**Continuous rotation hobby servo, standard size**

**Who needs it and why**
- Schools, labs and small robot builders who order from our catalogue.
- They want one strong servo that serves as a steered joint or as a driven axle, in frames they already own.

**Goals**
- Turns without end in either direction, or holds any angle within a full turn, on ordinary servo pulses.
- A broken gear can be replaced on a school bench with hand tools and a soldering iron, without a press.

**Targets**
- Stall torque: 40 kg cm (3.92 N m) at 7.4 V.
- Speed: 60 degrees in 0.22 s or less, unloaded, at 7.4 V.
- Repeated lifting: 5.5 kg on a link 24 mm from the output axis.
- A 2 s stall, starting at room temperature, does no harm.
- Mass: at most 105 g with arm and lead.
- Depth: at most 36 mm below the mounting face.
- Keeps out workshop dust and light splashes. No sealing grade is claimed.

**Must fit**
- Host cut-out 40.5 x 20.5 mm. The servo drops through it from above with its lead attached.
- Four M4 fixings on a 48 x 10 mm rectangle, centred on the cut-out.
- Output axis upright, 10 mm from the middle of the cut-out along its length, centred across it.
- Output spline: standard 25 teeth, 5.9 mm across, with an M3 centre thread.
- An arm is supplied, with M3 holes for ball links at 20 and 24 mm from the axis.
- Three-way servo plug for 0.64 mm square pins at 2.54 mm pitch. Its contacts take 3 A lasting and 6 A for short peaks.
- Two-cell battery: 7.4 V nominal, 8.4 V full. The host fuses and switches it.

**Volume and maker**
- 1,500 a year, in batches.
- We are a small precision machining and gear-cutting shop.
- Our finest hob is module 0.3, and we cannot grind bores under 3 mm.

**Design reasoning**

**What 3.92 N m asks of a 40 x 20 footprint**

The cut-out fixes the plan. I make the case 40 x 20 mm, which leaves 0.25 mm a side. At stall, a link on the 24 mm hole carries 3.92 / 0.024 = 163 N. Lifting 5.5 kg there takes 5.5 x 9.81 x 0.024 = 1.3 N m, a third of stall, and I take that as the lasting load.

The largest motor that stands upright beside the output is 17 mm across: its 17.2 bore leaves 1.4 mm of wall. Laid flat, it would need a right-angle gear stage. I take a coreless unit 24 mm long, because its light winding starts and reverses quickly. A 30 mm one would push the base from 32.5 to 38.5 mm below the mounting face, past the limit of 36.

The plug sets the winding. This motor gives 24 mN m at 5.5 A on 7.4 V. A full pack would drive 8.4 / 1.35 = 6.2 A through it, above the contacts' peak, so the board cuts each pulse at 5 A. That leaves 22 mN m.

Now the ratio. I assume nearly 89% a stage, or 0.62 over four stages with worn grease. Torque then needs at least 3.92 / (0.022 x 0.62), about 290. Speed allows at most 16,000 / 45.5 rpm, about 350. I aim for 300.

**Folding four stages over the motor**

Three stages would need 6.7 : 1 each. With a nine-tooth pinion, the last wheel has 60 teeth, which at module 0.5 is 30 mm across in a 20 mm case. Four stages fit: 9:51 and 11:49 at module 0.3, 10:35 at 0.4 and 10:34 at 0.5, or 300 : 1 in all.

Set out in a row, their centres add up to 9 + 9 + 9 + 11 = 38 mm, but motor and output are only 20 mm apart. So the train doubles back on three axes. The first gear turns on a centre pin, the second returns to the motor's axis, and the third goes back to the centre pin above the first.

The second gear therefore sits straight above the motor pinion. I carry its pin in a 6.4 mm post that rises from the gear deck, with a window through which the first wheel reaches the motor pinion. The second gear's hub is a drum that drops over the post, so the support takes almost no extra height.

A pinion and wheel in one piece would leave the hob no room to run out. I hob each compound gear's pinion along its full length, grind the tips down at one end, and press that end into notches broached in the wheel. The teeth carry the torque.

The last mesh carries 3.92 / 0.0085 = 461 N round the wheel, or 491 N along the line of action. Over 4.4 mm of shared face that is about 2,450 MPa of contact stress at stall and 1,400 at the lasting load. Stages two to four are case-hardened 16MnCr5. The motor pinion and the 1 mm first wheel are 42CrMo4, left as supplied, because so thin a wheel would warp in a quench.

The compound gears run greased on bought needle rollers, 2 and 1.5 mm. We can't grind such small bores, so they are reamed before hardening, with 0.03 mm of play. A 2.5 mm centre pin would be stiffer, but the first pinion's root circle is 2.79 mm and the rim would all but vanish. Turned brass bushes hold the centre pin at both ends and the second pin at the top.

**An output without a stop**

A potentiometer has a track with ends, so I sense the angle magnetically. A turned brass carrier in the shaft's foot holds a magnet 1.5 mm above a chip on the driver board. No wire crosses the joint, and gear play does not enter the reading.

The output wheel, both journals and the spline are one piece of 16MnCr5, carried by two ball bearings: a 686 in the gear cover and a 695 in the deck, 14.35 mm apart. The wheel sits near the middle, so stall puts about 255 N on the upper one and 235 N on the lower. A link pulling the worst way, level with the arm's top face and 11 mm above the upper bearing, adds 163 x 25.4 / 14.35 = 289 N to the upper one. That makes about 550 N against a static rating of 440 N, and more if the link's ball stands higher. I accept this for occasional stalls: the static safety factor is still about 0.8, and bearing makers allow down to 0.5 where a slow bearing need not run quietly.

The arm is 6061, milled and slit. Its spline is broached, and two M2 screws clamp it, one on each side of the shaft.

**A case that drops through its cut-out**

At 1,500 a year I mill the case from 6061 and anodise it, which suits our machines and needs no mould. A steel case, nearly three times as heavy, would break the 105 g limit. It has three parts: a body in one with the gear deck, a gear cover and a bottom cover. A loose deck would add a joint between motor and gears. The body's lip locates the gear cover with 0.02 mm of play a side, which keeps the upper pin and bearing seats over the lower ones. The mounting tabs belong to the gear cover, so the upper bearing's load goes straight to the host.

A lead that stuck out of the end wall would foul the cut-out. It leaves through a moulded nitrile grommet and folds down into a channel 1.6 mm deep, which takes its 1.5 mm cores. The grommet's notch is open to the seam, so nothing is threaded through the case.

The seals are nitrile. A 0.5 mm cord in the upper seam is squeezed to 0.37, a laser-cut gasket in the lower seam goes from 0.5 to 0.4, and a ring seals the shaft.

The four-layer board hangs from two shelves beside the motor. Lead and motor wires are soldered to it, and a die-cut polyester sheet insulates the floor under the motor's tags.

**Assembly and a broken gear**

Wheels, bushes, bearings and carrier are pressed on the bench. Board and motor go in from below, the wires are soldered to the open tags, and the bottom cover closes over them. From above, the first gear slides 2.4 mm under the post and the centre pin drops through it by hand. The second gear, the output gear and the third gear follow, then the cover and four screws.

Repair reverses this. Each compound gear comes out as one spare, and so does the output gear with its carrier and magnet; after that the zero angle must be stored again. A shim of 0.1 to 0.3 mm sets the end play on each gear axis, so a new gear may need another one picked. The motor pinion is bonded, so it is replaced together with the motor, using the iron.

**Against the brief**

- Endless rotation: met, as nothing in the train stops it. Holding an angle depends on firmware: to be tested.
- Stall torque: 0.022 x 300 x 0.62 = 4.1 N m. The margin is thin and rests on the assumed efficiency: to be tested.
- Speed: 60 degrees in 0.19 s before gear drag: to be tested.
- Lifting 5.5 kg: at 1.3 N m the motor draws 1.6 A and heats by 1.6² x 1.35 = 3.5 W. Gear life and the winding's lasting temperature: to be tested.
- Stall for 2 s: 5² x 1.35 = 34 W into about 3 g of copper raises it by some 60 K: to be tested. So is the upper bearing's smooth running after stalls with a link pulling the worst way.
- Mass: met, 91.5 g as specified, against 105 g.
- Depth: met, 32.5 mm against 36 mm.
- Cut-out: met by the case, with 0.25 mm a side. The lead must fold sharply to stay in its channel, with 0.1 mm to spare: to be tested.
- Fixings, output axis, spline, link holes and plug: met, with 4.4 mm holes on 48 x 10 mm, the axis 10 mm from the middle and centred across, 25 teeth 5.9 mm across with an M3 thread, M3 holes at 20 and 24 mm, and a three-way plug at 2.54 mm pitch, rated 3 A lasting and 6 A peak for our 1.6 and 5 A.
- Dust and splashes: to be tested.
- Gear replacement: met for the mechanical work, with hand tools, an iron and a choice of shims. Storing the zero angle after a new output gear depends on firmware: to be tested.

The weak spots are the upper bearing and the last mesh at stall, and the centre pin, whose bending stress I estimate at 1,200 MPa there. Pitting and root strength of that mesh and fatigue of the pin must still be worked out; if they fall short, the face must be widened or the pin better supported. Play at the arm should be about 0.85 degrees, also an estimate to be measured.

design.py (build123d, millimetres) builds the pieces and their assembly, and ends with product, the parts list, where each made piece names the folder of its shop programs. Its other words: bodies: what moves as one, the first standing still; joins: how the copies of a body hold; joints: a tree, each at 0 in the pose drawn; couples: gears, screws, belts and cables; cables: drawn only; order: each copy with the way it comes from, and how far; show: about six seconds of the product at work; stands: false if it is held, hung or bolted down; mounted: what a wall, door or bench holds; yearly: how many are made in a year; spec: the ratings, loads, sizes and flows of such a product; drives: what moves each axis; tools: tool points with their payload. Part 1 of 2:

FILE: design.py
"""Standard-size 360 degree servo, 40 kg cm at 7.4 V: coreless motor, four steel spur stages, magnetic sensor, aluminium case."""
from collections import namedtuple
from math import acos, cos, degrees, pi, radians, sin, sqrt, tan

from build123d import *


# Threads: diameter, pitch, clearance hole
Thread = namedtuple("Thread", "d pitch clear")
M1_6, M2, M3 = Thread(1.6, 0.35, 1.8), Thread(2, 0.4, 2.2), Thread(3, 0.5, 3.2)
PRESS, STEEL_PRESS = 0.02, 0.015  # interference in aluminium, and in steel
LEAD_IN, SMALL_LEAD_IN = 0.3, 0.2  # chamfer at seats and spigots, and on the smallest ones
EDGE = 0.1  # broken edge

# Case
CASE_L, CASE_W, CASE_R = 40, 20, 2
SEAM_Z, COVER_H = 27, 13.55
CASE_EDGE = 0.3
PLATFORM_R, PLATFORM_END, PLATFORM_H, PLATFORM_CORNER = 8.4, 15.2, 1.5, 1
BOSS_D, BOSS_H, TOP_FILLET = 13, 1, 0.5
SCREW_X, SCREW_Y = 17.8, 7.8
RECESS, RECESS_DEPTH, RECESS_R = 4.45, 1.5, 1.6
CASE_SCREW_L, CASE_TAP_DEPTH = 16, 5

BASE_H, FLOOR_T, BASE_RIM, BASE_LIP_H, BASE_LIP_FROM = 11.6, 0.8, 0.2, 1.4, -12
GASKET_T, GASKET_SHUT = 0.5, 0.4  # the lip bottoms in the body's rebate when the gasket is squeezed by a fifth
BASE_SCREW_X, BASE_SCREW_Y, BASE_SCREW_L, BASE_TAP_DEPTH = 17.6, 7.6, 12, 4
BASE_HEAD_ROOM, BASE_HEAD_DEPTH, MOTOR_HEAD_ROOM, MOTOR_HEAD_DEPTH = 3.3, 3.2, 3.5, 0.8  # counterbores for M1.6 cap and pan heads
CHANNEL_W, CHANNEL_T, END_WALL = 8.4, 1.6, 2  # the lead folds down into this channel, so that the case drops through a 40.5 x 20.5 cut-out

# Tabs: standard-size servo mount, four slotted holes on 48 x 10
TAB_SPAN, TAB_W, TAB_T, TAB_Z = 54.45, 18, 2, 5.5
TAB_CORNER, TAB_BLEND, TAB_EDGE, TAB_EDGE_FROM = 0.8, 4, 0.2, 22.3
MOUNT_L, MOUNT_W, MOUNT_D, MOUNT_SLOT = 48, 10, 4.4, 3

# Axes
OUTPUT_X = -10
CENTRE_X, MOTOR_X = 1, 10

# Rooms in the case, and the body's eight-sided lip that locates the gear cover
RIM_L, RIM_W, RIM_CUT = 38, 18, 5.3
RIM_PLAY, LEDGE, LIP_T, LIP_H = 0.02, 0.6, 0.8, 1.5
CORNER_R, MOTOR_BORE, OUTPUT_ROOM = 3.2, 17.2, 17.9
SHELF_END, SHELF_GAP, HUB_END, SEAT_FLOOR = -7.6, 8.4, -2.5, 1  # two shelves carry the board; the deck is thick as far as HUB_END, round the lower bearing
SEAM_CORD, SEAM_GROOVE_W, SEAM_GROOVE_H = 0.5, 0.6, 0.37
SHAFT_CORD, SHAFT_GROOVE_D, SHAFT_GROOVE_H, SHAFT_HOLE = 0.8, 7.3, 0.9, 6.2

# Bought units
MOTOR_D, MOTOR_L, MOTOR_NOSE_D, MOTOR_NOSE_H, MOTOR_GAP = 17, 24, 4, 1, 0.2
MOTOR_SHAFT_D, MOTOR_SHAFT_L, MOTOR_FLAT, MOTOR_HOLES, MOTOR_TAP_DEPTH = 1.5, 3.8, 0.15, 10, 3
CAN_T, BASKET_D, BASKET_T, CORE_MAGNET_D, BRUSH_CAP_H, AIR_GAP, MOTOR_PLAY = 1.2, 14.2, 0.6, 12.6, 3, 0.2, 0.03
TAG_L, TAG_W, TAG_T, TAG_Y, TAG_Z = 1.2, 1.2, 0.3, 1.2, 1.2
# An open 686 (618/6) above the output wheel and a 695 below it, 14.3 apart; static ratings 440 and 430 N. Stall torque puts 260 and 230 N on them;
# a link at the outer hole, pulling the worst way, raises that to 550 and 360 N (180 and 120 N at rated torque).
Bearing = namedtuple("Bearing", "bore width inner")
UPPER, LOWER, BEARING_D = Bearing(6, 3.5, 8), Bearing(5, 4, 7.6), 13
JOURNAL_D, FOOT_D, SEAT_D = UPPER.bore - 0.01, LOWER.bore - 0.01, BEARING_D - 0.01  # g6 and N7: cover and output gear lift off
COLLAR_D, HUB_NECK_D, RELIEF_D, RELIEF_H = 7, 6, 10, 0.2  # what bears on the inner rings, and what clears them
CENTRE_PIN_D, CENTRE_PIN_L, SECOND_PIN_D, SECOND_PIN_L = 2, 15.8, 1.5, 9.8  # needle rollers, DIN 5402
PIN_PLAY, PIN_FIT = 0.03, 0.02  # in the gears' hardened bores, and in the bushes, which close by half of it as they are pressed in
SHIM_D, POST_SHIM_D = 2.8, 5  # the centre shim keeps to the first pinion's root circle, clear of the second wheel's teeth
SHIM_T = 0.2  # each shim is picked from 0.1 to 0.3, to set its axis's end play
MAGNET_D, MAGNET_H = 4, 2
SMALL_SCREW_L = 4

# Gears: teeth, module, profile shift, and how much the tips are shortened, in modules; 300 : 1 in all
Gear = namedtuple("Gear", "teeth module shift topping", defaults=[0])
PRESSURE_ANGLE, SHIFT, TOPPING, BACKLASH = 20, 0.4, 0.1, 0.01
MOTOR_PINION, FIRST_WHEEL = Gear(9, 0.3, SHIFT, TOPPING), Gear(51, 0.3, -SHIFT)
FIRST_PINION, SECOND_WHEEL = Gear(11, 0.3, SHIFT, TOPPING), Gear(49, 0.3, -SHIFT)
SECOND_PINION, THIRD_WHEEL = Gear(10, 0.4, SHIFT, TOPPING), Gear(35, 0.4, -SHIFT)
THIRD_PINION, OUTPUT_WHEEL = Gear(10, 0.5, SHIFT, TOPPING), Gear(34, 0.5, -SHIFT)
SPLINE_TEETH, SPLINE_D, SPLINE_ROOT, SPLINE_L, SPLINE_PLAY = 25, 5.9, 5.45, 3.7, 0.02  # standard 25T servo spline: straight flanks at 90 degrees
SPLINE_LEAD_IN = 0.6  # clears the unbroached end of the arm's socket, so that the arm seats on the shaft's end
UNDERCUT_D, UNDERCUT_W, COLLAR_FILLET = 5.4, 0.8, 0.5
EYE_LEAD_IN, EYE_PLAY, BOND_GAP = 0.1, 0.04, 0.02
MOTOR_PINION_B, FIRST_WHEEL_B, SECOND_WHEEL_B, THIRD_WHEEL_B, OUTPUT_B = 1.8, 1, 1.6, 2.5, 4.5
FIRST_PINION_L, SECOND_PINION_L, THIRD_PINION_L = 2.9, 5, 7.1
DRUM_D, DRUM_BORE, DRUM_H, DRUM_DEPTH = 8.6, 6.8, 6.1, 3.9
BUSH_D, FLANGE_T, BUSH_FLOOR, VENT_D, COVER_BUSH_L, BUSH_SEAT_DEPTH = 3.5, 0.2, 0.3, 1.2, 2.8, 3.3
FLANGE_D, COVER_FLANGE_D = 4.4, 6.4  # flanges and post shim reach past the stubs, and keep each wheel on its shoulder
GEAR_GAP, END_PLAY, SHAFT_PLAY = 0.3, 0.1, 0.05

# The body's gear deck, and heights above its top face
DECK_T = 2.4
DECK_BUSH_L = DECK_T - EDGE
FIRST_Z = FLANGE_T
SECOND_Z = FIRST_Z + FIRST_WHEEL_B + GEAR_GAP
THIRD_Z = FIRST_Z + FIRST_PINION_L + SHIM_T
OUTPUT_Z = THIRD_Z - EDGE
GEARS_TOP = THIRD_Z + THIRD_PINION_L
CEILING = GEARS_TOP + END_PLAY + FLANGE_T
UPPER_Z = CEILING - EDGE
POST_D, POST_H, POST_SEAT_DEPTH = 6.4, SECOND_Z + DRUM_DEPTH - SHIM_T, 2.5
WINDOW_D = 16.2  # the first wheel reaches under the post to the motor pinion
CHAMBER_TOP = SECOND_Z + EDGE

# Lower end of the output shaft, and the magnet carrier in it
FOOT_L = LOWER.width + 1
SHANK_D, SHANK_L, SHANK_HOLE_DEPTH = 2.5, 3, 4
CUP_D, CUP_H, CUP_DEPTH, GLUE_GAP = 4.9, 3.1, 1.5, 0.05  # cup and magnet pass through the lower bearing
CHIP_H, CHIP_GAP = 0.8, 1.5  # the angle chip, and the air between it and the magnet

# Arm
ARM_ANGLE = 2
ARM_Z, HUB_D, HUB_H, BAR_W, BAR_T, ARM_REACH, ARM_BLEND, ARM_EDGE = 45.5, 14.8, 5.3, 7.2, 3.6, 27.2, 5, 0.2
LINK_HOLES, LINK_PAD_W = (20, 24), 5.5  # for ball links
WELL_D, WELL_DEPTH = 8, 0.9
SOCKET_L, CHIP_ROOM = 3.5, 0.3  # the broach stops short of the socket's floor
SLIT_W, SLIT_END, SLIT_HOLE = 0.4, 9, 2.4
CLAMPS = ((4.5, -1), (-5, 1))  # each clamp screw's place along the arm, and the side of its head
CLAMP_Z, CLAMP_SEAT, CLAMP_SPOT = 1.7, 3.5, 4
NOTCH_W, NOTCH_H = 4.3, 4
NOTCH_R = 1.1
ARM_SCREW_HEAD, ARM_SCREW_HEAD_H = 4.8, 2
ARM_SCREW_L, CLAMP_SCREW_L, SHAFT_TAP_DEPTH = 6, 8, 6

# Board, its screws and wire holes (x, y in the case)
BOARD_T, BOARD_GAP, BOARD_END, BOARD_R, BOARD_SCREW_Y, BOARD_TAP_DEPTH = 1, 0.3, 1.1, 1, 6.2, 3.6
LEAD_PADS = [(-6.6, y) for y in (2, 0, -2)]  # signal, plus, ground
MOTOR_PADS = [(-2.6, y) for y in (6.7, -6.7)]
LEAD_HOLE, MOTOR_WIRE_HOLE = 1, 0.9
INSULATOR_L, INSULATOR_W, INSULATOR_T = 6, 10, 0.25

# Lead, grommet and plug
CORE_D = 1.5
MOTOR_WIRE_D = 1
GROMMET_W, GROMMET_H, GROMMET_RIM, GROMMET_FLANGE, LEAD_WEB = 6.6, 3.6, 0.7, 1.2, 0.6
NECK_OVER, LEAD_GRIP = 0.3, 0.15  # the bottom screws squeeze the grommet 18% onto the lead, which seals and clamps it
PLUG_L, PLUG_W, PLUG_T, PLUG_PITCH = 14.2, 8, 2.6, 2.54  # JR servo plug for 0.64 square pins
PLUG_CELL, PLUG_LANCE, PLUG_WINDOW, CONTACT_W, CONTACT_FROM = 1.8, 6.1, (8.8, 10.7), 1.5, 2
PLUG_X, PLUG_Z, PLUG_TILT = -5.2, 14.5, 14

# Heights and places in the product
BODY_Z = BASE_H + GASKET_SHUT
GROMMET_Z = BASE_H - GROMMET_H / 2
MOTOR_Z = FLOOR_T + MOTOR_GAP + MOTOR_L
DECK_Z = MOTOR_Z + DECK_T
DECK_PROUD = DECK_Z - SEAM_Z
BAY_TOP = DECK_Z - LOWER.width - SEAT_FLOOR
MAGNET_Z = DECK_Z - FOOT_L - CUP_H + CUP_DEPTH - MAGNET_H
SHELF_Z = MAGNET_Z - CHIP_GAP - CHIP_H
DRIVER_Z = SHELF_Z - BOARD_T
BAY_FROM = -CASE_L / 2 + CHANNEL_T + END_WALL
COVER_TOP = COVER_H + PLATFORM_H + BOSS_H
ROOF = DECK_PROUD + CEILING  # above the seam
OUTPUT_ROOM_H = DECK_PROUD + OUTPUT_Z + OUTPUT_B + 2 * GEAR_GAP
SHAFT_H = ARM_Z + SOCKET_L - DECK_Z - OUTPUT_Z
COLLAR_H = UPPER_Z - SHAFT_PLAY - SHIM_T - OUTPUT_Z
SEAT_DEPTH = UPPER_Z + UPPER.width - CEILING
SEAT_STEPS = [(SEAT_D, SEAT_DEPTH), (RELIEF_D, SEAT_DEPTH + RELIEF_H), (SHAFT_GROOVE_D, SEAT_DEPTH + RELIEF_H + SHAFT_GROOVE_H)]
CORNERS = [(sx * SCREW_X, sy * SCREW_Y) for sy in (-1, 1) for sx in (-1, 1)]
BASE_SCREWS = [(sx * BASE_SCREW_X, sy * BASE_SCREW_Y) for sy in (-1, 1) for sx in (-1, 1)]
BOARD_SCREWS = [(OUTPUT_X, side * BOARD_SCREW_Y) for side in (-1, 1)]
MOTOR_SCREWS = [(MOTOR_X, side * MOTOR_HOLES / 2) for side in (-1, 1)]

UP = (Align.CENTER, Align.CENTER, Align.MIN)
DOWN = (Align.CENTER, Align.CENTER, Align.MAX)


def level(z):
    return Plane.XY.offset(z)


def top_edges(part, end=-1):
    """The outline of the highest face, or with end=0 of the lowest."""
    return part.faces().filter_by(Plane.XY).sort_by(Axis.Z)[end].outer_wire().edges()


def rounds(part, d, z):
    """The circular edges of a diameter at a height."""
    return [e for e in part.edges().filter_by(GeomType.CIRCLE) if abs(2 * e.radius - d) < 1e-3 and abs(e.arc_center.Z - z) < 1e-3]


# ---------------------------------------------------------------- teeth
def pitch_d(gear):
    return gear.module * gear.teeth


def tip_d(gear):
    return pitch_d(gear) + 2 * gear.module * (1 + gear.shift - gear.topping)


def root_d(gear):
    return pitch_d(gear) + 2 * gear.module * (gear.shift - 1.25)


def stub_d(pinion):
    """Where a pinion enters its wheel, its teeth are ground down to this, which leaves a shoulder."""
    return pitch_d(pinion) + pinion.module


def eye_d(pinion):
    """The wheel's bore, from which the notches for the pinion's teeth are broached."""
    return pitch_d(pinion) - 0.5 * pinion.module


def flank(gear, d, thinner):
    """The point of an involute flank at diameter d, for the tooth that lies on +x."""
    angle = radians(PRESSURE_ANGLE)
    roll = acos(min(1, pitch_d(gear) * cos(angle) / d))
    thickness = gear.module * (pi / 2 + 2 * gear.shift * tan(angle)) - thinner
    half = thickness / pitch_d(gear) + tan(angle) - angle - tan(roll) + roll
    return d / 2 * cos(half), d / 2 * sin(half)


def toothed(gear, inner, outer, thinner=BACKLASH, flare=0.0):
    """A disc of diameter inner with the gear's teeth on it, out to diameter outer; flare: how far the root fillets spread."""
    foot = max(inner + 3 * flare, pitch_d(gear) * cos(radians(PRESSURE_ANGLE)))
    low, middle, high = (Vector(flank(gear, d, thinner)) for d in (foot, (foot + outer) / 2, outer))
    heel = low.rotate(Axis.Z, degrees(2 * flare / inner)) * (inner / foot)
    with BuildSketch(mode=Mode.PRIVATE) as tooth:
        with BuildLine():
            ThreePointArc(low, middle, high)
            if flare:
                TangentArc(low, heel, tangent=-low)
            Line(heel, (0.45 * inner, 0))
            mirror(about=Plane.XZ)
            ThreePointArc(high, (outer / 2, 0), (high.X, -high.Y))
        make_face()
    with BuildSketch(mode=Mode.PRIVATE) as sketch:
        Circle(inner / 2)
        with PolarLocations(0, gear.teeth):
            add(tooth.sketch)
    return sketch.sketch


def gaps(gear):
    """What the hob takes out of a blank."""
    teeth = toothed(gear, root_d(gear), tip_d(gear) + 0.01, flare=0.25 * gear.module)
    with BuildSketch(mode=Mode.PRIVATE) as sketch:
        Circle(tip_d(gear) / 2 + 1)
        add(teeth, mode=Mode.SUBTRACT)
    return sketch.sketch


def eye(pinion):
    """Tight on the stub's ground tips, which centre the wheel; free on the flanks, where retaining compound fills the play."""
    return toothed(pinion, eye_d(pinion), stub_d(pinion) - STEEL_PRESS, BACKLASH - EYE_PLAY)


def serration(grow=0.0, past=0.0):
    """The corners of the spline's outline, four to each groove; teeth and grooves are equally wide at half height. past: the flanks run on beyond the crests."""
    half = pi * (SPLINE_D + SPLINE_ROOT) / 8 / SPLINE_TEETH - grow / 2
    rise = (SPLINE_D - SPLINE_ROOT) / 4
    groove = [(SPLINE_D / 2 + grow + past, -half - rise - past), (SPLINE_ROOT / 2 + grow, rise - half)]
    groove += [(r, -across) for r, across in groove[::-1]]
    return [Vector(r, 0).rotate(Axis.Z, k * 360 / SPLINE_TEETH + degrees(across / r)) for k in range(SPLINE_TEETH) for r, across in groove]


def spline(grow=0.0, past=0.0):
    with BuildSketch(mode=Mode.PRIVATE) as sketch:
        Polygon(*serration(grow, past), align=None)
    return sketch.sketch


def meshed(turn, gear, mate, toward):
    """The mate's angle, if the gear stands at turn and the mate lies toward that direction."""
    return toward + 180 + 180 / mate.teeth - (turn - toward) * gear.teeth / mate.teeth


# ---------------------------------------------------------------- outlines
def case_outline():
    with BuildSketch(mode=Mode.PRIVATE) as sketch:
        RectangleRounded(CASE_L, CASE_W, CASE_R)
    return sketch.sketch


def rim(grow=0.0, corner=None, start=None):
    """The eight-sided outline of the lips and rebates, grown all round; start: cut off square at this x."""
    with BuildSketch(mode=Mode.PRIVATE) as sketch:
        Rectangle(RIM_L + 2 * grow, RIM_W + 2 * grow)
        chamfer(sketch.vertices(), RIM_CUT + grow * (2 - sqrt(2)))
        if start:
            with Locations((start, 0)):
                Rectangle(CASE_L, CASE_W, align=(Align.MAX, Align.CENTER), mode=Mode.SUBTRACT)
        fillet(sketch.vertices(), corner or CORNER_R + grow)
    return sketch.sketch


def room(start=BAY_FROM):
    """The room under the deck, from start to the far side of the motor."""
    bay = rim(-LEDGE, CORNER_R, start)
    with BuildSketch(mode=Mode.PRIVATE) as sketch:
        add(bay)
        with Locations((MOTOR_X, 0)):
            Circle(MOTOR_BORE / 2)
    return sketch.sketch


def between_shelves():
    wide = room(SHELF_END)
    with BuildSketch(mode=Mode.PRIVATE) as sketch:
        add(wide)
        with Locations((BAY_FROM, 0)):
            RectangleRounded(-BAY_FROM, SHELF_GAP, CORNER_R, align=(Align.MIN, Align.CENTER))
    return sketch.sketch


def base_rebate():
    return rim(BASE_RIM, CORNER_R, BAY_FROM)


def base_lip():
    """Round the motor and along both sides; it stops short of the grommet."""
    whole = rim(BASE_RIM - RIM_PLAY, CORNER_R)
    with BuildSketch(mode=Mode.PRIVATE) as sketch:
        add(whole)
        with Locations((BASE_LIP_FROM, 0)):
            Rectangle(CASE_L, CASE_W, align=(Align.MAX, Align.CENTER), mode=Mode.SUBTRACT)
    return sketch.sketch


def gasket_outline():
    with BuildSketch(mode=Mode.PRIVATE) as sketch:
        RectangleRounded(CASE_L - 2 * EDGE, CASE_W - 2 * EDGE, CASE_R - EDGE)
    return sketch.sketch


def u_shape(grow=0.0, top=0.0):
    """The notch for the grommet, about the lead's middle: round below and square above; grow widens it, top raises it."""
    with BuildSketch(mode=Mode.PRIVATE) as sketch:
        SlotOverall(GROMMET_W + 2 * grow, GROMMET_H + 2 * grow)
        Rectangle(CASE_W, CASE_W, align=(Align.CENTER, Align.MIN), mode=Mode.SUBTRACT)
        Rectangle(GROMMET_W + 2 * grow, GROMMET_H / 2 + top, align=(Align.CENTER, Align.MIN))
    return sketch.sketch


def lead_hole():
    with BuildSketch(mode=Mode.PRIVATE) as sketch:
        Rectangle(2 * CORE_D, LEAD_WEB)
        with GridLocations(CORE_D, 0, 3, 1):
            Circle((CORE_D - LEAD_GRIP) / 2)
    return sketch.sketch


def tab_blank():
    """Both tabs with the case between them."""
    case = case_outline()
    with BuildSketch(mode=Mode.PRIVATE) as sketch:
        RectangleRounded(TAB_SPAN, TAB_W, TAB_CORNER)
        add(case)
        fillet([v for v in sketch.vertices() if abs(abs(v.Y) - TAB_W / 2) < 1e-3 and abs(v.X) < CASE_L / 2], TAB_BLEND)
    return sketch.sketch


def tab_outline():
    blank = tab_blank()
    with BuildSketch(mode=Mode.PRIVATE) as sketch:
        add(blank)
        with GridLocations(MOUNT_L, MOUNT_W, 2, 2):
            Circle(MOUNT_D / 2, mode=Mode.SUBTRACT)
        with GridLocations(TAB_SPAN, MOUNT_W, 2, 2):
            Rectangle(TAB_SPAN - MOUNT_L, MOUNT_SLOT, mode=Mode.SUBTRACT)
    return sketch.sketch


def platform_outline():
    with BuildSketch(mode=Mode.PRIVATE) as sketch:
        with Locations((OUTPUT_X, 0)):
            Circle(PLATFORM_R)
            Rectangle(PLATFORM_END - OUTPUT_X, 2 * PLATFORM_R, align=(Align.MIN, Align.CENTER))
        fillet(sketch.vertices().group_by(Axis.X)[-1], PLATFORM_CORNER)
    return sketch.sketch


def arm_outline():
    with BuildSketch(mode=Mode.PRIVATE) as sketch:
        Circle(HUB_D / 2)
        SlotOverall(ARM_REACH, BAR_W, align=(Align.MIN, Align.CENTER))
        fillet([v for v in sketch.vertices() if abs(abs(v.Y) - BAR_W / 2) < 1e-3 and v.X < HUB_D / 2], ARM_BLEND)
    return sketch.sketch


def motor_shaft(play=0.0):
    """The end of the motor's shaft, with its flat."""
    with BuildSketch(mode=Mode.PRIVATE) as sketch:
        Circle((MOTOR_SHAFT_D + play) / 2)
        with Locations(((MOTOR_SHAFT_D + play) / 2 - MOTOR_FLAT, 0)):
            Rectangle(MOTOR_SHAFT_D, MOTOR_SHAFT_D, align=(Align.MIN, Align.CENTER), mode=Mode.SUBTRACT)
    return sketch.sketch


def board_outline():
    bay = rim(-LEDGE - BOARD_GAP, CORNER_R, BAY_FROM + BOARD_GAP)
    with BuildSketch(mode=Mode.PRIVATE) as sketch:
        add(bay)
        with Locations((BOARD_END, 0)):
            Rectangle(CASE_L, CASE_W, align=(Align.MIN, Align.CENTER), mode=Mode.SUBTRACT)
        fillet(sketch.vertices().group_by(Axis.X)[-1], BOARD_R)
    return sketch.sketch


def insulator_outline():
    with BuildSketch(mode=Mode.PRIVATE) as sketch:
        RectangleRounded(INSULATOR_L, INSULATOR_W, BOARD_R)
    return sketch.sketch


# ---------------------------------------------------------------- case
def make_body():
    """The middle of the case, in one with the gear deck; motor and board go in from below. Origin: middle of the case's base."""
    case, lip, gear_floor = case_outline(), rim(-RIM_PLAY), rim(-RIM_PLAY - LIP_T)
    rooms = ((base_rebate(), BASE_H + BASE_LIP_H), (room(), SHELF_Z), (between_shelves(), BAY_TOP), (room(HUB_END), MOTOR_Z))
    with BuildPart() as body:
        with BuildSketch(level(BODY_Z)):
            add(case)
        extrude(amount=SEAM_Z - BODY_Z)
        chamfer(top_edges(body) + top_edges(body, 0), EDGE)
        with BuildSketch(level(SEAM_Z)):
            add(lip)
        extrude(amount=LIP_H)
        chamfer(top_edges(body), LEAD_IN)
        with BuildSketch(level(DECK_Z)):
            add(gear_floor)
        extrude(amount=LIP_H, mode=Mode.SUBTRACT)
        with Locations((MOTOR_X, 0, DECK_Z)):
            Cylinder(POST_D / 2, POST_H, align=UP)
        with Locations((CENTRE_X, 0, DECK_Z)):
            Cylinder(WINDOW_D / 2, SECOND_Z, align=UP, mode=Mode.SUBTRACT)
        for outline, z in rooms:
            with BuildSketch(level(z)):
                add(outline)
            extrude(amount=-z, mode=Mode.SUBTRACT)
        chamfer(body.faces().sort_by(Axis.Z)[0].inner_wires()[0].edges(), SMALL_LEAD_IN)
        with Locations((OUTPUT_X, 0, DECK_Z)):
            for d, depth in ((SEAT_D, LOWER.width), (RELIEF_D, LOWER.width + RELIEF_H), (SHAFT_HOLE, LOWER.width + SEAT_FLOOR)):
                Cylinder(d / 2, depth, align=DOWN, mode=Mode.SUBTRACT)
        with Locations((CENTRE_X, 0, DECK_Z)):
            Hole(BUSH_D / 2, DECK_T)
        with Locations((MOTOR_X, 0, MOTOR_Z)):
            Cylinder(MOTOR_NOSE_D / 2, DECK_T + CHAMBER_TOP, align=UP, mode=Mode.SUBTRACT)
        with Locations((MOTOR_X, 0, DECK_Z + POST_H)):
            Hole((SECOND_PIN_D - PRESS) / 2, POST_SEAT_DEPTH)
        chamfer(rounds(body, SEAT_D, DECK_Z) + rounds(body, MOTOR_NOSE_D, MOTOR_Z), LEAD_IN)
        chamfer(rounds(body, BUSH_D, DECK_Z) + rounds(body, SECOND_PIN_D - PRESS, DECK_Z + POST_H), SMALL_LEAD_IN)
        with Locations(*[(x, y, DECK_Z) for x, y in MOTOR_SCREWS]):
            Hole(M1_6.clear / 2, DECK_T)
            Cylinder(MOTOR_HEAD_ROOM / 2, MOTOR_HEAD_DEPTH, align=DOWN, mode=Mode.SUBTRACT)
        with Locations(*[(x, y, SEAM_Z) for x, y in CORNERS]):
            Cylinder(M2.d / 2, CASE_TAP_DEPTH, align=DOWN, mode=Mode.SUBTRACT)
        for places, z, depth in ((BASE_SCREWS, BODY_Z, BASE_TAP_DEPTH), (BOARD_SCREWS, SHELF_Z, BOARD_TAP_DEPTH)):
            with Locations(*[(x, y, z) for x, y in places]):
                Cylinder(M1_6.d / 2, depth, align=UP, mode=Mode.SUBTRACT)
    return body.part


def make_bottom_cover():
    """A cup over the motor's brush end and the wiring; the grommet's notch is open to the seam. Origin: middle of the base."""
    case, lip, inside, notch_outline = case_outline(), base_lip(), room(), u_shape(top=BASE_LIP_H)
    with BuildPart() as cup:
        extrude(case, BASE_H)
        chamfer(top_edges(cup, 0), CASE_EDGE)
        chamfer(top_edges(cup), EDGE)
        with BuildSketch(level(BASE_H)):
            add(lip)
        extrude(amount=BASE_LIP_H)
        with BuildSketch(level(FLOOR_T)):
            add(inside)
        extrude(amount=BASE_H + BASE_LIP_H, mode=Mode.SUBTRACT)
        with Locations((-CASE_L / 2, 0)):
            Box(2 * CHANNEL_T, CHANNEL_W, BASE_H, align=UP, mode=Mode.SUBTRACT)
        with BuildSketch(Plane.YZ.offset(BAY_FROM)):
            with Locations((0, GROMMET_Z)):
                add(notch_outline)
        extrude(amount=-END_WALL, mode=Mode.SUBTRACT)
        with Locations(*BASE_SCREWS):
            Hole(M1_6.clear / 2)
            Cylinder(BASE_HEAD_ROOM / 2, BASE_HEAD_DEPTH, align=UP, mode=Mode.SUBTRACT)
    return cup.part


def make_cover():
    """The gear cover with its tabs, platform and boss. Origin: middle of the seam."""
    case, tabs, platform = case_outline(), tab_outline(), platform_outline()
    groove, rebate, gear_room = rim(SEAM_GROOVE_W), rim(), rim(-LEDGE, CORNER_R)
    with BuildPart() as cover:
        with BuildSketch(level(TAB_Z)):
            add(tabs)
        extrude(amount=TAB_T)
        chamfer(top_edges(cover), TAB_EDGE)
        with BuildSketch(level(TAB_Z)):  # the chamfer ends short of the wall
            add(tabs)
            Rectangle(2 * TAB_EDGE_FROM, 2 * CASE_W, mode=Mode.INTERSECT)
            with GridLocations(MOUNT_L, MOUNT_W, 2, 2):
                Circle(MOUNT_D / 2 + 2 * TAB_EDGE, mode=Mode.SUBTRACT)
        extrude(amount=TAB_T)
        extrude(case, COVER_H - RECESS_DEPTH)
        chamfer(top_edges(cover) + top_edges(cover, 0), EDGE)
        with BuildPart():  # the shoulders, between the screws' recesses
            with BuildSketch(level(COVER_H)):
                add(case)
            shoulders = extrude(amount=-RECESS_DEPTH - EDGE)
            chamfer(top_edges(shoulders), CASE_EDGE)
            with BuildSketch(level(COVER_H)):
                with GridLocations(CASE_L, CASE_W, 2, 2):
                    RectangleRounded(2 * RECESS, 2 * RECESS, RECESS_R)
            extrude(amount=-RECESS_DEPTH - EDGE, mode=Mode.SUBTRACT)
        with BuildSketch(level(COVER_H)):
            add(platform)
        extrude(amount=PLATFORM_H)
        fillet(top_edges(cover), TOP_FILLET)
        with Locations((OUTPUT_X, 0, COVER_H + PLATFORM_H)):
            Cylinder(BOSS_D / 2, BOSS_H, align=UP)
        fillet(top_edges(cover), TOP_FILLET)
        extrude(groove, SEAM_GROOVE_H, mode=Mode.SUBTRACT)
        extrude(rebate, LIP_H + EDGE, mode=Mode.SUBTRACT)
        extrude(gear_room, ROOF, mode=Mode.SUBTRACT)
        with Locations((OUTPUT_X, 0)):
            Cylinder(OUTPUT_ROOM / 2, OUTPUT_ROOM_H, align=UP, mode=Mode.SUBTRACT)
        with Locations((OUTPUT_X, 0, ROOF)):
            for d, depth in (*SEAT_STEPS, (SHAFT_HOLE, COVER_H)):
                Cylinder(d / 2, depth, align=UP, mode=Mode.SUBTRACT)
        with Locations((CENTRE_X, 0, ROOF), (MOTOR_X, 0, ROOF)):
            Cylinder(BUSH_D / 2, BUSH_SEAT_DEPTH, align=UP, mode=Mode.SUBTRACT)
        chamfer(rounds(cover, SEAT_D, ROOF), LEAD_IN)
        chamfer(rounds(cover, BUSH_D, ROOF), SMALL_LEAD_IN)
        with Locations(*CORNERS):
            Hole(M2.clear / 2)
    return cover.part


def link_pad():
    with BuildSketch(mode=Mode.PRIVATE) as sketch:
        with Locations((sum(LINK_HOLES) / 2, 0)):
            SlotCenterToCenter(LINK_HOLES[1] - LINK_HOLES[0], LINK_PAD_W)
    return sketch.sketch


def notch(x, side):
    """Room for a clamp screw's head."""
    with BuildSketch(mode=Mode.PRIVATE) as sketch:
        with Locations((x, side * (CLAMP_SEAT + HUB_D / 4))):
            RectangleRounded(NOTCH_W, HUB_D / 2, NOTCH_R)
    return sketch.sketch


def make_arm():
    """Split clamping arm. Origin: on the spline's axis, at the hub's underside."""
    outline, socket = arm_outline(), spline(SPLINE_PLAY)
    with BuildPart() as arm:
        with BuildSketch(level(HUB_H)):
            add(outline)
        extrude(amount=-BAR_T)
        Cylinder(HUB_D / 2, HUB_H - BAR_T, align=UP)
        extrude(link_pad(), HUB_H - BAR_T)
        with Locations((0, 0, HUB_H)):
            CounterBoreHole(M3.clear / 2, WELL_D / 2, WELL_DEPTH)
        chamfer(top_edges(arm) + rounds(arm, WELL_D, HUB_H), ARM_EDGE)
        Cylinder(SPLINE_ROOT / 2, SOCKET_L, align=UP, mode=Mode.SUBTRACT)
        chamfer(rounds(arm, SPLINE_ROOT, 0), LEAD_IN)
        extrude(socket, SOCKET_L - CHIP_ROOM, mode=Mode.SUBTRACT)
        with Locations(*[(x, 0, HUB_H) for x in LINK_HOLES]):
            Hole(M3.d / 2)
        with Locations((SLIT_END, 0)):
            Hole(SLIT_HOLE / 2)
            Box(2 * HUB_D, SLIT_W, HUB_H, align=(Align.MAX, Align.CENTER, Align.MIN), mode=Mode.SUBTRACT)
        for x, side in CLAMPS:
            extrude(notch(x, side), NOTCH_H, mode=Mode.SUBTRACT)
            with Locations(Plane((x, side * CLAMP_SEAT, CLAMP_Z), z_dir=(0, side, 0))):
                Cylinder(CLAMP_SPOT / 2, HUB_D, align=UP, mode=Mode.SUBTRACT)
                Cylinder(M2.clear / 2, CLAMP_SEAT, align=DOWN, mode=Mode.SUBTRACT)
                Cylinder(M2.d / 2, HUB_D, align=DOWN, mode=Mode.SUBTRACT)
    return arm.part


# ---------------------------------------------------------------- gears; origin: on the axis, at the lower face
def pinion(gear, length, stub, bore):
    teeth = gaps(gear)
    with BuildPart() as piece:
        with Locations((0, 0, stub)):
            Cylinder(tip_d(gear) / 2, length - stub, align=UP)
        if stub:
            Cylinder(stub_d(gear) / 2, stub, align=UP)
        chamfer(top_edges(piece) + top_edges(piece, 0), EDGE)
        Hole(bore / 2)
        chamfer(rounds(piece, bore, 0) + rounds(piece, bore, length), EDGE)
        extrude(teeth, length, mode=Mode.SUBTRACT)
    return piece.part


def wheel(gear, width, its_pinion, drum=False):
    teeth, notches = gaps(gear), eye(its_pinion)
    with BuildPart() as piece:
        Cylinder(tip_d(gear) / 2, width, align=UP)
        chamfer(top_edges(piece) + top_edges(piece, 0), EDGE)
        extrude(teeth, width, mode=Mode.SUBTRACT)
        if drum:
            Cylinder(DRUM_D / 2, DRUM_H, align=UP)
            chamfer(top_edges(piece), SMALL_LEAD_IN)
            Cylinder(DRUM_BORE / 2, DRUM_DEPTH, align=UP, mode=Mode.SUBTRACT)
        top = DRUM_H if drum else width
        with Locations((0, 0, top)):  # leads the stub in, and clears the radius under its shoulder
            CounterSinkHole(eye_d(its_pinion) / 2 - EDGE, stub_d(its_pinion) / 2 + EYE_LEAD_IN, counter_sink_angle=90)
        extrude(notches, top, mode=Mode.SUBTRACT)
    return piece.part


def make_motor_pinion():
    """Slips onto the shaft's flat as far as its shoulder, and is bonded."""
    blank, bore = pinion(MOTOR_PINION, MOTOR_PINION_B, 0, MOTOR_SHAFT_D - 2 * MOTOR_FLAT), motor_shaft(BOND_GAP)
    with BuildPart() as piece:
        add(blank)
        extrude(bore, MOTOR_PINION_B, mode=Mode.SUBTRACT)
    return piece.part


def make_first_pinion():
    return pinion(FIRST_PINION, FIRST_PINION_L, FIRST_WHEEL_B, CENTRE_PIN_D + PIN_PLAY)


def make_second_pinion():
    return pinion(SECOND_PINION, SECOND_PINION_L, DRUM_H - DRUM_DEPTH, SECOND_PIN_D + PIN_PLAY)


def make_third_pinion():
    return pinion(THIRD_PINION, THIRD_PINION_L, THIRD_WHEEL_B, CENTRE_PIN_D + PIN_PLAY)


def make_first_wheel():
    return wheel(FIRST_WHEEL, FIRST_WHEEL_B, FIRST_PINION)


def make_second_wheel():
    return wheel(SECOND_WHEEL, SECOND_WHEEL_B, SECOND_PINION, drum=True)


def make_third_wheel():
    return wheel(THIRD_WHEEL, THIRD_WHEEL_B, THIRD_PINION)


def make_output_gear():
    """Wheel, both journals and the spline in one; the lower journal takes the magnet carrier. Origin: the wheel's lower face."""
    teeth, crests, foot = gaps(OUTPUT_WHEEL), spline(past=EDGE / 2), -OUTPUT_Z - FOOT_L
    with BuildPart() as gear:
        Cylinder(tip_d(OUTPUT_WHEEL) / 2, OUTPUT_B, align=UP)
        chamfer(top_edges(gear) + top_edges(gear, 0), EDGE)
        extrude(teeth, OUTPUT_B, mode=Mode.SUBTRACT)
        Cylinder(COLLAR_D / 2, COLLAR_H, align=UP)
        Cylinder(JOURNAL_D / 2, SHAFT_H - SPLINE_L - UNDERCUT_W, align=UP)
        chamfer(top_edges(gear), SMALL_LEAD_IN)
        Cylinder(UNDERCUT_D / 2, SHAFT_H, align=UP)
        with Locations((0, 0, SHAFT_H)):
            Cylinder(SPLINE_D / 2, SPLINE_L, align=DOWN)
        Cylinder(HUB_NECK_D / 2, OUTPUT_Z, align=DOWN)
        Cylinder(FOOT_D / 2, -foot, align=DOWN)
        fillet(rounds(gear, COLLAR_D, OUTPUT_B) + rounds(gear, HUB_NECK_D, 0), COLLAR_FILLET)
        chamfer(top_edges(gear), SPLINE_LEAD_IN)
        chamfer(top_edges(gear, 0), LEAD_IN)
        with BuildSketch(level(SHAFT_H)):
            Circle(SPLINE_D)
            add(crests, mode=Mode.SUBTRACT)
        extrude(amount=-SPLINE_L, mode=Mode.SUBTRACT)
        with Locations((0, 0, SHAFT_H)):
            Hole(M3.d / 2, SHAFT_TAP_DEPTH)
        with Locations((0, 0, foot)):
            Cylinder(SHANK_D / 2, SHANK_HOLE_DEPTH, align=UP, mode=Mode.SUBTRACT)
        chamfer(rounds(gear, SHANK_D, foot), LEAD_IN)
    return gear.part


def bush(length, pin, flange, floor=0.0):
    """floor: a lip at the far end, on which the pin stands. Origin: under the flange."""
    with BuildPart() as piece:
        Cylinder((BUSH_D + PRESS) / 2, length, align=DOWN)
        chamfer(top_edges(piece, 0), SMALL_LEAD_IN)
        Cylinder(flange / 2, FLANGE_T, align=UP)
        with Locations((0, 0, FLANGE_T)):
            Hole((pin + PIN_FIT) / 2, FLANGE_T + length - floor)
            Hole(VENT_D / 2)
        chamfer(rounds(piece, pin + PIN_FIT, FLANGE_T), SMALL_LEAD_IN if floor else LEAD_IN)
    return piece.part


def make_deck_bush():
    return bush(DECK_BUSH_L, CENTRE_PIN_D, FLANGE_D, BUSH_FLOOR)


def make_cover_bush():
    return bush(COVER_BUSH_L, CENTRE_PIN_D, COVER_FLANGE_D)


def make_second_bush():
    return bush(COVER_BUSH_L, SECOND_PIN_D, FLANGE_D)


def make_magnet_carrier():
    """Keeps the magnet away from the steel shaft. Origin: its shoulder."""
    with BuildPart() as carrier:
        Cylinder(CUP_D / 2, CUP_H, align=DOWN)
        Cylinder((SHANK_D + STEEL_PRESS) / 2, SHANK_L, align=UP)
        chamfer(top_edges(carrier), LEAD_IN)
        chamfer(top_edges(carrier, 0), SMALL_LEAD_IN)
        with Locations((0, 0, -CUP_H)):
            Cylinder((MAGNET_D + GLUE_GAP) / 2, CUP_DEPTH, align=UP, mode=Mode.SUBTRACT)
    return carrier.part


# ---------------------------------------------------------------- board and soft pieces
def make_driver_board():
    with BuildPart() as board:
        extrude(board_outline(), BOARD_T)
        for places, d in ((BOARD_SCREWS, M1_6.clear), (LEAD_PADS, LEAD_HOLE), (MOTOR_PADS, MOTOR_WIRE_HOLE)):
            with Locations(*places):
                Hole(d / 2)
    return board.part


def make_insulator():
    """Lies on the floor under the motor's tags."""
    with BuildPart() as sheet:
        extrude(insulator_outline(), INSULATOR_T)
    return sheet.part


def make_base_gasket():
    outline, opening = gasket_outline(), base_rebate()
    with BuildPart() as gasket:
        with BuildSketch():
            add(outline)
            add(opening, mode=Mode.SUBTRACT)
            with Locations(*BASE_SCREWS):
                Circle(M1_6.clear / 2, mode=Mode.SUBTRACT)
        extrude(amount=GASKET_T)
    return gasket.part


def make_grommet():
    """A neck round the flat lead between two flanges; the outer one is open below, where the lead folds down. Origin: on the channel's floor, z pointing out."""
    flange, neck, hole = u_shape(GROMMET_RIM, NECK_OVER / 2), u_shape(NECK_OVER / 2, NECK_OVER / 2), lead_hole()
    with BuildPart() as grommet:
        with BuildSketch():
            add(flange)
            Rectangle(3 * CORE_D, GROMMET_W, align=(Align.CENTER, Align.MAX), mode=Mode.SUBTRACT)
        extrude(amount=GROMMET_FLANGE)
        extrude(neck, -END_WALL)
        with BuildSketch(level(-END_WALL)):
            add(flange)
        extrude(amount=-GROMMET_FLANGE)
        extrude(hole, GROMMET_W, both=True, mode=Mode.SUBTRACT)
    return grommet.part


# ---------------------------------------------------------------- bought pieces
def make_motor():
    """Can, fixed magnet and brush cap. Origin: middle of the front face."""
    with BuildPart() as can:
        Cylinder(MOTOR_D / 2, MOTOR_L, align=DOWN)
        chamfer(can.edges().filter_by(GeomType.CIRCLE), CASE_EDGE)
        with Locations((0, 0, BRUSH_CAP_H - MOTOR_L)):
            Cylinder(MOTOR_D / 2 - CAN_T, MOTOR_L - BRUSH_CAP_H - CAN_T, align=UP, mode=Mode.SUBTRACT)
        Cylinder(CORE_MAGNET_D / 2, MOTOR_L - BRUSH_CAP_H - CAN_T - 2 * AIR_GAP, align=DOWN)
        Cylinder(MOTOR_NOSE_D / 2 - 0.01, MOTOR_NOSE_H, align=UP)
        with Locations(*[(-MOTOR_D / 2 - TAG_L, y, TAG_Z - MOTOR_L) for y in (-TAG_Y, TAG_Y)]):
            Box(2 * TAG_L, TAG_W, TAG_T, align=(Align.MIN, Align.CENTER, Align.MAX))
        with GridLocations(0, MOTOR_HOLES, 1, 2):
            Hole(M1_6.d / 2, MOTOR_TAP_DEPTH)
        with Locations((0, 0, MOTOR_NOSE_H)):
            Hole((MOTOR_SHAFT_D + MOTOR_PLAY) / 2, MOTOR_L - 1)
    return can.part


def make_motor_rotor():
    """The hollow winding on its commutator disc, and the shaft."""
    end = motor_shaft()
    with BuildPart() as rotor:
        with Locations((0, 0, BRUSH_CAP_H + AIR_GAP - MOTOR_L)):
            Cylinder(BASKET_D / 2, MOTOR_L - BRUSH_CAP_H - 2 * CAN_T, align=UP)
            with Locations((0, 0, CAN_T)):
                Cylinder(BASKET_D / 2 - BASKET_T, MOTOR_L, align=UP, mode=Mode.SUBTRACT)
        with Locations((0, 0, MOTOR_SHAFT_L)):
            Cylinder(MOTOR_SHAFT_D / 2, MOTOR_SHAFT_L + MOTOR_L - 2 - AIR_GAP, align=DOWN)
        chamfer(top_edges(rotor), SMALL_LEAD_IN)
        with BuildSketch(level(MOTOR_SHAFT_L)):
            Circle(MOTOR_SHAFT_D)
            add(end, mode=Mode.SUBTRACT)
        extrude(amount=-MOTOR_PINION_B, mode=Mode.SUBTRACT)
    return rotor.part


def ring(bore, outside, width, edge=0.0):
    with BuildPart() as piece:
        Cylinder(outside / 2, width, align=UP)
        if bore:
            Hole(bore / 2)
        if edge:
            chamfer(piece.edges().filter_by(GeomType.CIRCLE), edge)
    return piece.part


def make_outer_ring():
    return ring(UPPER.inner + SHAFT_PLAY, BEARING_D, UPPER.width, EDGE)


def make_inner_ring():
    return ring(UPPER.bore, UPPER.inner, UPPER.width, EDGE)


def make_lower_outer_ring():
    return ring(LOWER.inner + SHAFT_PLAY, BEARING_D, LOWER.width, SMALL_LEAD_IN)


def make_lower_inner_ring():
    return ring(LOWER.bore, LOWER.inner, LOWER.width, SMALL_LEAD_IN)


def make_centre_pin():
    return ring(0, CENTRE_PIN_D, CENTRE_PIN_L, SMALL_LEAD_IN)


def make_second_pin():
    return ring(0, SECOND_PIN_D, SECOND_PIN_L, SMALL_LEAD_IN)


def make_shim():
    return ring(CENTRE_PIN_D + EDGE, SHIM_D, SHIM_T)


def make_post_shim():
    return ring(SECOND_PIN_D + EDGE, POST_SHIM_D, SHIM_T)


def make_shaft_shim():
    return ring(UPPER.bore + EDGE, COLLAR_D, SHIM_T)


def make_magnet():
    return ring(0, MAGNET_D, MAGNET_H, SMALL_LEAD_IN)


def make_shaft_seal():
    with BuildPart() as seal:
        Torus((UPPER.bore + SHAFT_CORD) / 2, SHAFT_CORD / 2)
    return seal.part


def make_seam_seal():
    """An O-ring, stretched round the body's lip."""
    path = rim(SEAM_CORD / 2).wire()
    with BuildPart() as seal:
        with BuildSketch(Plane(path @ 0, z_dir=path % 0)):
            Circle(SEAM_CORD / 2)
        sweep(path=path)
    return seal.part


def cap_screw(thread, length, head_d):
    """ISO 4762, with the 1.5 socket of M1.6 and M2."""
    with BuildPart() as screw:
        Cylinder(head_d / 2, thread.d, align=UP)
        fillet(top_edges(screw), 0.2 * thread.d)
        Cylinder(thread.d / 2, length, align=DOWN)
        chamfer(top_edges(screw, 0), 0.6 * thread.pitch)
        with Locations((0, 0, thread.d)):
            Cone(0.6, 0.95, 0.2, align=DOWN, mode=Mode.SUBTRACT)
        with BuildSketch(level(thread.d)):
            RegularPolygon(0.75, 6, major_radius=False)
        extrude(amount=-0.55 * thread.d, mode=Mode.SUBTRACT)
    return screw.part


def pan_screw(thread, length, head_d, head_h):
    with BuildPart() as screw:
        with BuildSketch(Plane.XZ):
            with BuildLine():
                Polyline((0, head_h), (0, 0), (head_d / 2, 0), (head_d / 2, 0.5 * head_h))
                TangentArc((0, head_h), (head_d / 2, 0.5 * head_h), tangent=(1, 0))
            make_face()
        revolve(axis=Axis.Z)
        Cylinder(thread.d / 2, length, align=DOWN)
        chamfer(top_edges(screw, 0), 0.6 * thread.pitch)
        for plane in (Plane.XZ, Plane.YZ):
            with BuildSketch(plane):
                Polygon((-0.33 * head_d, head_h), (-0.1 * head_d, 0.25 * head_h), (0.1 * head_d, 0.25 * head_h), (0.33 * head_d, head_h), align=None)
            extrude(amount=0.07 * head_d, both=True, mode=Mode.SUBTRACT)
    return screw.part


def make_case_screw():
    return cap_screw(M2, CASE_SCREW_L, 3.8)


def make_clamp_screw():
    return cap_screw(M2, CLAMP_SCREW_L, 3.8)


def make_base_screw():
    return cap_screw(M1_6, BASE_SCREW_L, 3)


def make_arm_screw():
    return pan_screw(M3, ARM_SCREW_L, ARM_SCREW_HEAD, ARM_SCREW_HEAD_H)


def make_small_screw():
    return pan_screw(M1_6, SMALL_SCREW_L, 3.2, 1.3)


def make_plug():
    """Origin: middle of the end where the lead enters; the windows face +z."""
    along = (Align.MIN, Align.CENTER, Align.CENTER)
    with BuildPart() as plug:
        Box(PLUG_L, PLUG_W, PLUG_T, align=along)
        chamfer(plug.edges().filter_by(Axis.X).group_by(Axis.Z)[0], 0.6)  # the key
        with GridLocations(0, PLUG_PITCH, 1, 3):
            Box(PLUG_L - 1, PLUG_CELL, PLUG_CELL, align=along, mode=Mode.SUBTRACT)
            Box(PLUG_L, 1, 1, align=along, mode=Mode.SUBTRACT)
        with BuildSketch():
            with GridLocations(0, PLUG_PITCH, 1, 3):
                with Locations((PLUG_LANCE, 0)):
                    Rectangle(PLUG_WINDOW[1] - PLUG_LANCE, PLUG_CELL, align=along[:2])
                    Rectangle(PLUG_WINDOW[0] - PLUG_LANCE, PLUG_CELL - 0.4, align=along[:2], mode=Mode.SUBTRACT)
        extrude(amount=PLUG_T, mode=Mode.SUBTRACT)
    return plug.part


def make_contact():
    along = (Align.MIN, Align.CENTER, Align.CENTER)
    with BuildPart() as contact:
        with Locations((CONTACT_FROM, 0)):
            Box(PLUG_L - 1 - CONTACT_FROM, CONTACT_W, CONTACT_W, align=along)
        with Locations((PLUG_WINDOW[0] + 0.3, 0)):
            Box(PLUG_L, 0.64, 0.64, align=along, mode=Mode.SUBTRACT)
            with Locations((0, 0, CONTACT_W / 2)):
                Box(1.2, CONTACT_W - 0.2, 0.8, align=along)  # the catch behind the housing's lance
    return contact.part


# ---------------------------------------------------------------- places
THIRD_TURN = meshed(ARM_ANGLE, OUTPUT_WHEEL, THIRD_PINION, 0)
SECOND_TURN = meshed(THIRD_TURN, THIRD_WHEEL, SECOND_PINION, 0)
FIRST_TURN = meshed(SECOND_TURN, SECOND_WHEEL, FIRST_PINION, 180)
MOTOR_TURN = meshed(FIRST_TURN, FIRST_WHEEL, MOTOR_PINION, 0)
FLIP = Rotation(180, 0, 0)
ARM = Location((OUTPUT_X, 0, ARM_Z), (0, 0, ARM_ANGLE))
PLUG = Plane((PLUG_X, -(CASE_W + PLUG_T) / 2, PLUG_Z), x_dir=(cos(radians(PLUG_TILT)), 0, -sin(radians(PLUG_TILT))), z_dir=(0, -1, 0)).location
GROMMET = Plane((BAY_FROM - END_WALL, 0, GROMMET_Z), x_dir=(0, -1, 0), z_dir=(-1, 0, 0)).location


def on_axis(x, z, turn=0.0):
    """A place on one of the three axes, z above the deck."""
    return Location((x, 0, DECK_Z + z), (0, 0, turn))


# The lead's middle core, from the grommet twice round the case to the plug: x, y, z and the ribbon's tilt from upright
WINDINGS = [(-24.2, -2.2, 10.5, 50), (-24.6, -6.5, 11.7, 15), (-19.5, -11.5, 13.3, 0), (-11, -13.1, 13.5, 0), (0, -13.4, 13.4, 0), (11, -13.3, 13.4, 0), (18.5, -12, 13.6, 0),
            (22.1, -7, 13.3, 0), (22.5, 0, 13.3, 0), (22.3, 6, 13.2, 0), (17.5, 11.3, 13.2, 0), (0, 11.5, 13, 0), (-16.5, 11.3, 12.8, 0), (-23.6, 7.5, 12.8, 0),
            (-26, -1, 13.2, 0), (-24.3, -9, 14.5, 0), (-19, -13.3, 15.8, 0), (-11, -14.8, 16.5, 0), (-4, -15, 16.9, 0), (4, -14.9, 17.8, 0), (11.5, -14.3, 18.4, 0),
            (18.5, -12.4, 18.7, 0), (22.4, -7.5, 19, 0), (24, -0.5, 19, 0), (23.4, 5.5, 18.9, 0), (17.5, 11.2, 18.6, 0), (0, 11.5, 18.6, 0), (-17, 11.4, 18.7, 0),
            (-24, 8.5, 19.3, 0), (-26.6, 0, 19.9, 0), (-23.2, -8, 20.6, 0), (-17.5, -11.2, 19.3, 0), (-11.5, -11.4, 16.9, 0)]


def cable(d, finish, points, first, last):
    """A smooth cable through the points, with its directions at the two ends."""
    points = [Vector(p) for p in points]
    ways = [Vector(first), *((b - a).normalized() + (c - b).normalized() for a, b, c in zip(points, points[1:], points[2:])), Vector(last)]
    return {"d": d, "finish": finish, "through": [["case", list(p), list(w.normalized())] for p, w in zip(points, ways)]}

def lead_core(k, finish):
    """k: 1 the signal core, 0 plus, -1 ground."""
    pad_x, pad_y = LEAD_PADS[1 - k]
    inside = [(pad_x, pad_y, DRIVER_Z), *((x, k * CORE_D, GROMMET_Z) for x in (pad_x - DRIVER_Z + GROMMET_Z, BAY_FROM - END_WALL - GROMMET_FLANGE))]
    wound = [(x - k * CORE_D * sin(radians(tilt)) * 0.8, y + k * CORE_D * sin(radians(tilt)) * 0.6, z + k * CORE_D * cos(radians(tilt))) for x, y, z, tilt in WINDINGS]
    ends = [(PLUG * Pos(x, k * PLUG_PITCH, 0)).position for x in (-1, CONTACT_FROM)]
    core = cable(CORE_D, finish, inside + wound + ends, (0, 0, -1), ends[1] - ends[0])
    core["through"][1][2] = core["through"][2][2] = [-1, 0, 0]
    core["through"][-2][2] = core["through"][-1][2]
    return core


def motor_wire(pad, finish):
    tag = (MOTOR_X - MOTOR_D / 2 - TAG_L + MOTOR_WIRE_D / 2, TAG_Y if pad[1] > 0 else -TAG_Y)
    return cable(MOTOR_WIRE_D, finish, [(*tag, MOTOR_Z - MOTOR_L + TAG_Z), (*pad, DRIVER_Z)], (0, 0, 1), (0, 0, 1))


def tapped(thread, start, end, male=False):
    return {"male": male, "d": thread.d, "pitch": thread.pitch, "from": list(start), "to": list(end)}


def hinge(name, moves, x):
    return {"name": name, "type": "hinge", "on": "case", "moves": moves, "at": [x, 0, DECK_Z], "axis": [0, 0, 1]}


def stage(follows, drive, small, large, between):
    return {"follows": follows, "drive": drive, "ratio": -large.teeth / small.teeth, "between": between}


def put(*copies, way=None, travel=25):
    return {"put": list(copies), **({"from": list(way), "travel": travel} if way else {})}


if __name__ == "__main__":
    case_screw, base_screw, clamp_screw, small_screw, contact = make_case_screw(), make_base_screw(), make_clamp_screw(), make_small_screw(), make_contact()
    assembly = Compound(children=[
        Location() * make_body(),  # Body-1
        Location((0, 0, SEAM_Z)) * make_cover(),  # Gear cover-1
        Location() * make_bottom_cover(),  # Bottom cover-1
        *[Location((x, y, SEAM_Z + COVER_H - RECESS_DEPTH)) * case_screw for x, y in CORNERS],  # Case screw
        *[Location((x, y, BASE_HEAD_DEPTH)) * FLIP * base_screw for x, y in BASE_SCREWS],  # Base screw
        Location((0, 0, SEAM_Z + SEAM_GROOVE_H / 2)) * make_seam_seal(),  # Seam seal-1
        Location((0, 0, BASE_H + (GASKET_SHUT - GASKET_T) / 2)) * make_base_gasket(),  # Base gasket-1
        on_axis(OUTPUT_X, UPPER_Z + UPPER.width + RELIEF_H + SHAFT_GROOVE_H / 2) * make_shaft_seal(),  # Shaft seal-1
        on_axis(MOTOR_X, -DECK_T) * make_motor(),  # Motor-1
        on_axis(MOTOR_X, -DECK_T, MOTOR_TURN) * make_motor_rotor(),  # Motor rotor-1
        *[Location((x, y, DECK_Z - MOTOR_HEAD_DEPTH)) * small_screw for x, y in MOTOR_SCREWS],  # Motor screw
        on_axis(MOTOR_X, MOTOR_SHAFT_L - DECK_T - MOTOR_PINION_B, MOTOR_TURN) * make_motor_pinion(),  # Motor pinion-1
        on_axis(CENTRE_X, FIRST_Z, FIRST_TURN) * make_first_wheel(),  # First wheel-1
        on_axis(CENTRE_X, FIRST_Z, FIRST_TURN) * make_first_pinion(),  # First pinion-1
        on_axis(MOTOR_X, SECOND_Z, SECOND_TURN) * make_second_wheel(),  # Second wheel-1
        on_axis(MOTOR_X, SECOND_Z + DRUM_DEPTH, SECOND_TURN) * make_second_pinion(),  # Second pinion-1
        on_axis(CENTRE_X, GEARS_TOP, THIRD_TURN) * FLIP * make_third_wheel(),  # Third wheel-1
        on_axis(CENTRE_X, GEARS_TOP, THIRD_TURN) * FLIP * make_third_pinion(),  # Third pinion-1
        on_axis(OUTPUT_X, OUTPUT_Z, ARM_ANGLE) * make_output_gear(),  # Output gear-1
        on_axis(OUTPUT_X, UPPER_Z) * make_outer_ring(),  # Bearing outer ring-1
        on_axis(OUTPUT_X, UPPER_Z) * make_inner_ring(),  # Bearing inner ring-1
        on_axis(OUTPUT_X, -LOWER.width) * make_lower_outer_ring(),  # Lower bearing outer ring-1
        on_axis(OUTPUT_X, -LOWER.width) * make_lower_inner_ring(),  # Lower bearing inner ring-1
        on_axis(CENTRE_X, BUSH_FLOOR - DECK_BUSH_L) * make_centre_pin(),  # Centre pin-1
        on_axis(MOTOR_X, POST_H - POST_SEAT_DEPTH) * make_second_pin(),  # Second pin-1
        on_axis(CENTRE_X, 0) * make_deck_bush(),  # Deck bush-1
        on_axis(CENTRE_X, CEILING) * FLIP * make_cover_bush(),  # Cover bush-1
        on_axis(MOTOR_X, CEILING) * FLIP * make_second_bush(),  # Second bush-1
        on_axis(CENTRE_X, THIRD_Z - SHIM_T) * make_shim(),  # Shim-1
        on_axis(MOTOR_X, POST_H) * make_post_shim(),  # Post shim-1
        on_axis(OUTPUT_X, OUTPUT_Z + COLLAR_H) * make_shaft_shim(),  # Shaft shim-1
        on_axis(OUTPUT_X, -FOOT_L) * make_magnet_carrier(),  # Magnet carrier-1
        Location((OUTPUT_X, 0, MAGNET_Z)) * make_magnet(),  # Magnet-1
        Location((0, 0, DRIVER_Z)) * make_driver_board(),  # Driver board-1
        *[Location((x, y, DRIVER_Z)) * FLIP * small_screw for x, y in BOARD_SCREWS],  # Board screw
        Location((BOARD_END - INSULATOR_L / 2, 0, FLOOR_T)) * make_insulator(),  # Insulator-1
        GROMMET * make_grommet(),  # Grommet-1
        ARM * make_arm(),  # Arm-1
        ARM * Location((0, 0, HUB_H - WELL_DEPTH)) * make_arm_screw(),  # Arm screw-1
        *[ARM * Location((x, side * CLAMP_SEAT, CLAMP_Z), (-90 * side, 0, 0)) * clamp_screw for x, side in CLAMPS],  # Clamp screw
        PLUG * make_plug(),  # Plug-1
        *[PLUG * Location((0, k * PLUG_PITCH, 0)) * contact for k in (1, 0, -1)],  # Plug contact
    ])

ABOVE, BELOW = (0, 0, 1), (0, 0, -1)
ARM_SIDE = Vector(0, 1, 0).rotate(Axis.Z, ARM_ANGLE)
LINK = list((ARM * Pos(LINK_HOLES[1], 0, HUB_H)).position)
ALUMINIUM, GEAR_STEEL, TOUGH_STEEL, BRASS = "aluminium 6061-T6", "case-hardening steel 16MnCr5", "alloy steel 42CrMo4", "brass C360"
ANODISED = "#26262c anodised aluminium"
MOTOR = f"coreless DC motor {MOTOR_D} x {MOTOR_L}, shaft {MOTOR_SHAFT_D} x {MOTOR_SHAFT_L} with a flat, 7.4 V, 16000 rpm, stall 24 mN m at 5.5 A"
BEARING = f"ball bearing 686, open, {UPPER.bore} x {BEARING_D} x {UPPER.width}"
SERVO_PLUG = "JR servo plug, 3 way, 2.54 pitch, crimp contacts, 3 A, 6 A peak"
STALL_TORQUE, RATED_TORQUE = 3.92, 1.3

product = {
    "name": "360 degree digital servo, 40 kg cm",
    "yearly": 1500,
    "pieces": {
        "Body": {"folder": "body", "material": ALUMINIUM, "finish": ANODISED},
        "Gear cover": {"folder": "gear_cover", "material": ALUMINIUM, "finish": ANODISED},
        "Bottom cover": {"folder": "bottom_cover", "material": ALUMINIUM, "finish": ANODISED},
        "Arm": {"folder": "arm", "material": ALUMINIUM, "finish": ANODISED},
        "Motor pinion": {"folder": "motor_pinion", "material": TOUGH_STEEL, "finish": "steel"},
        "First wheel": {"folder": "first_wheel", "material": TOUGH_STEEL, "finish": "steel"},
        "First pinion": {"folder": "first_pinion", "material": GEAR_STEEL, "finish": "steel"},
        "Second wheel": {"folder": "second_wheel", "material": GEAR_STEEL, "finish": "steel"},
        "Second pinion": {"folder": "second_pinion", "material": GEAR_STEEL, "finish": "steel"},
        "Third wheel": {"folder": "third_wheel", "material": GEAR_STEEL, "finish": "steel"},
        "Third pinion": {"folder": "third_pinion", "material": GEAR_STEEL, "finish": "steel"},
        "Output gear": {"folder": "output_gear", "material": GEAR_STEEL, "finish": "steel"},
        "Deck bush": {"folder": "deck_bush", "material": BRASS, "finish": "brass"},
        "Cover bush": {"folder": "cover_bush", "material": BRASS, "finish": "brass"},
        "Second bush": {"folder": "second_bush", "material": BRASS, "finish": "brass"},
        "Magnet carrier": {"folder": "magnet_carrier", "material": BRASS, "finish": "brass"},
        "Driver board": {"folder": "driver_board", "material": "FR4", "finish": "green"},
        "Insulator": {"folder": "insulator", "material": "PET", "finish": "white plastic"},
        "Base gasket": {"folder": "base_gasket", "material": "rubber NBR", "finish": "black rubber"},
        "Grommet": {"folder": "grommet", "material": "rubber NBR", "finish": "black rubber"},
        "Motor": {"bought": MOTOR, "material": "steel, nickel plated", "finish": "nickel", "grams": 19,
                  "threads": [tapped(M1_6, (0, y, 0), (0, y, -MOTOR_TAP_DEPTH)) for _, y in MOTOR_SCREWS]},
        "Motor rotor": {"bought": MOTOR, "material": "copper winding on a steel shaft", "finish": "copper", "grams": 3.5},
        "Bearing outer ring": {"bought": BEARING, "material": "bearing steel", "finish": "ground steel", "grams": 1.3},
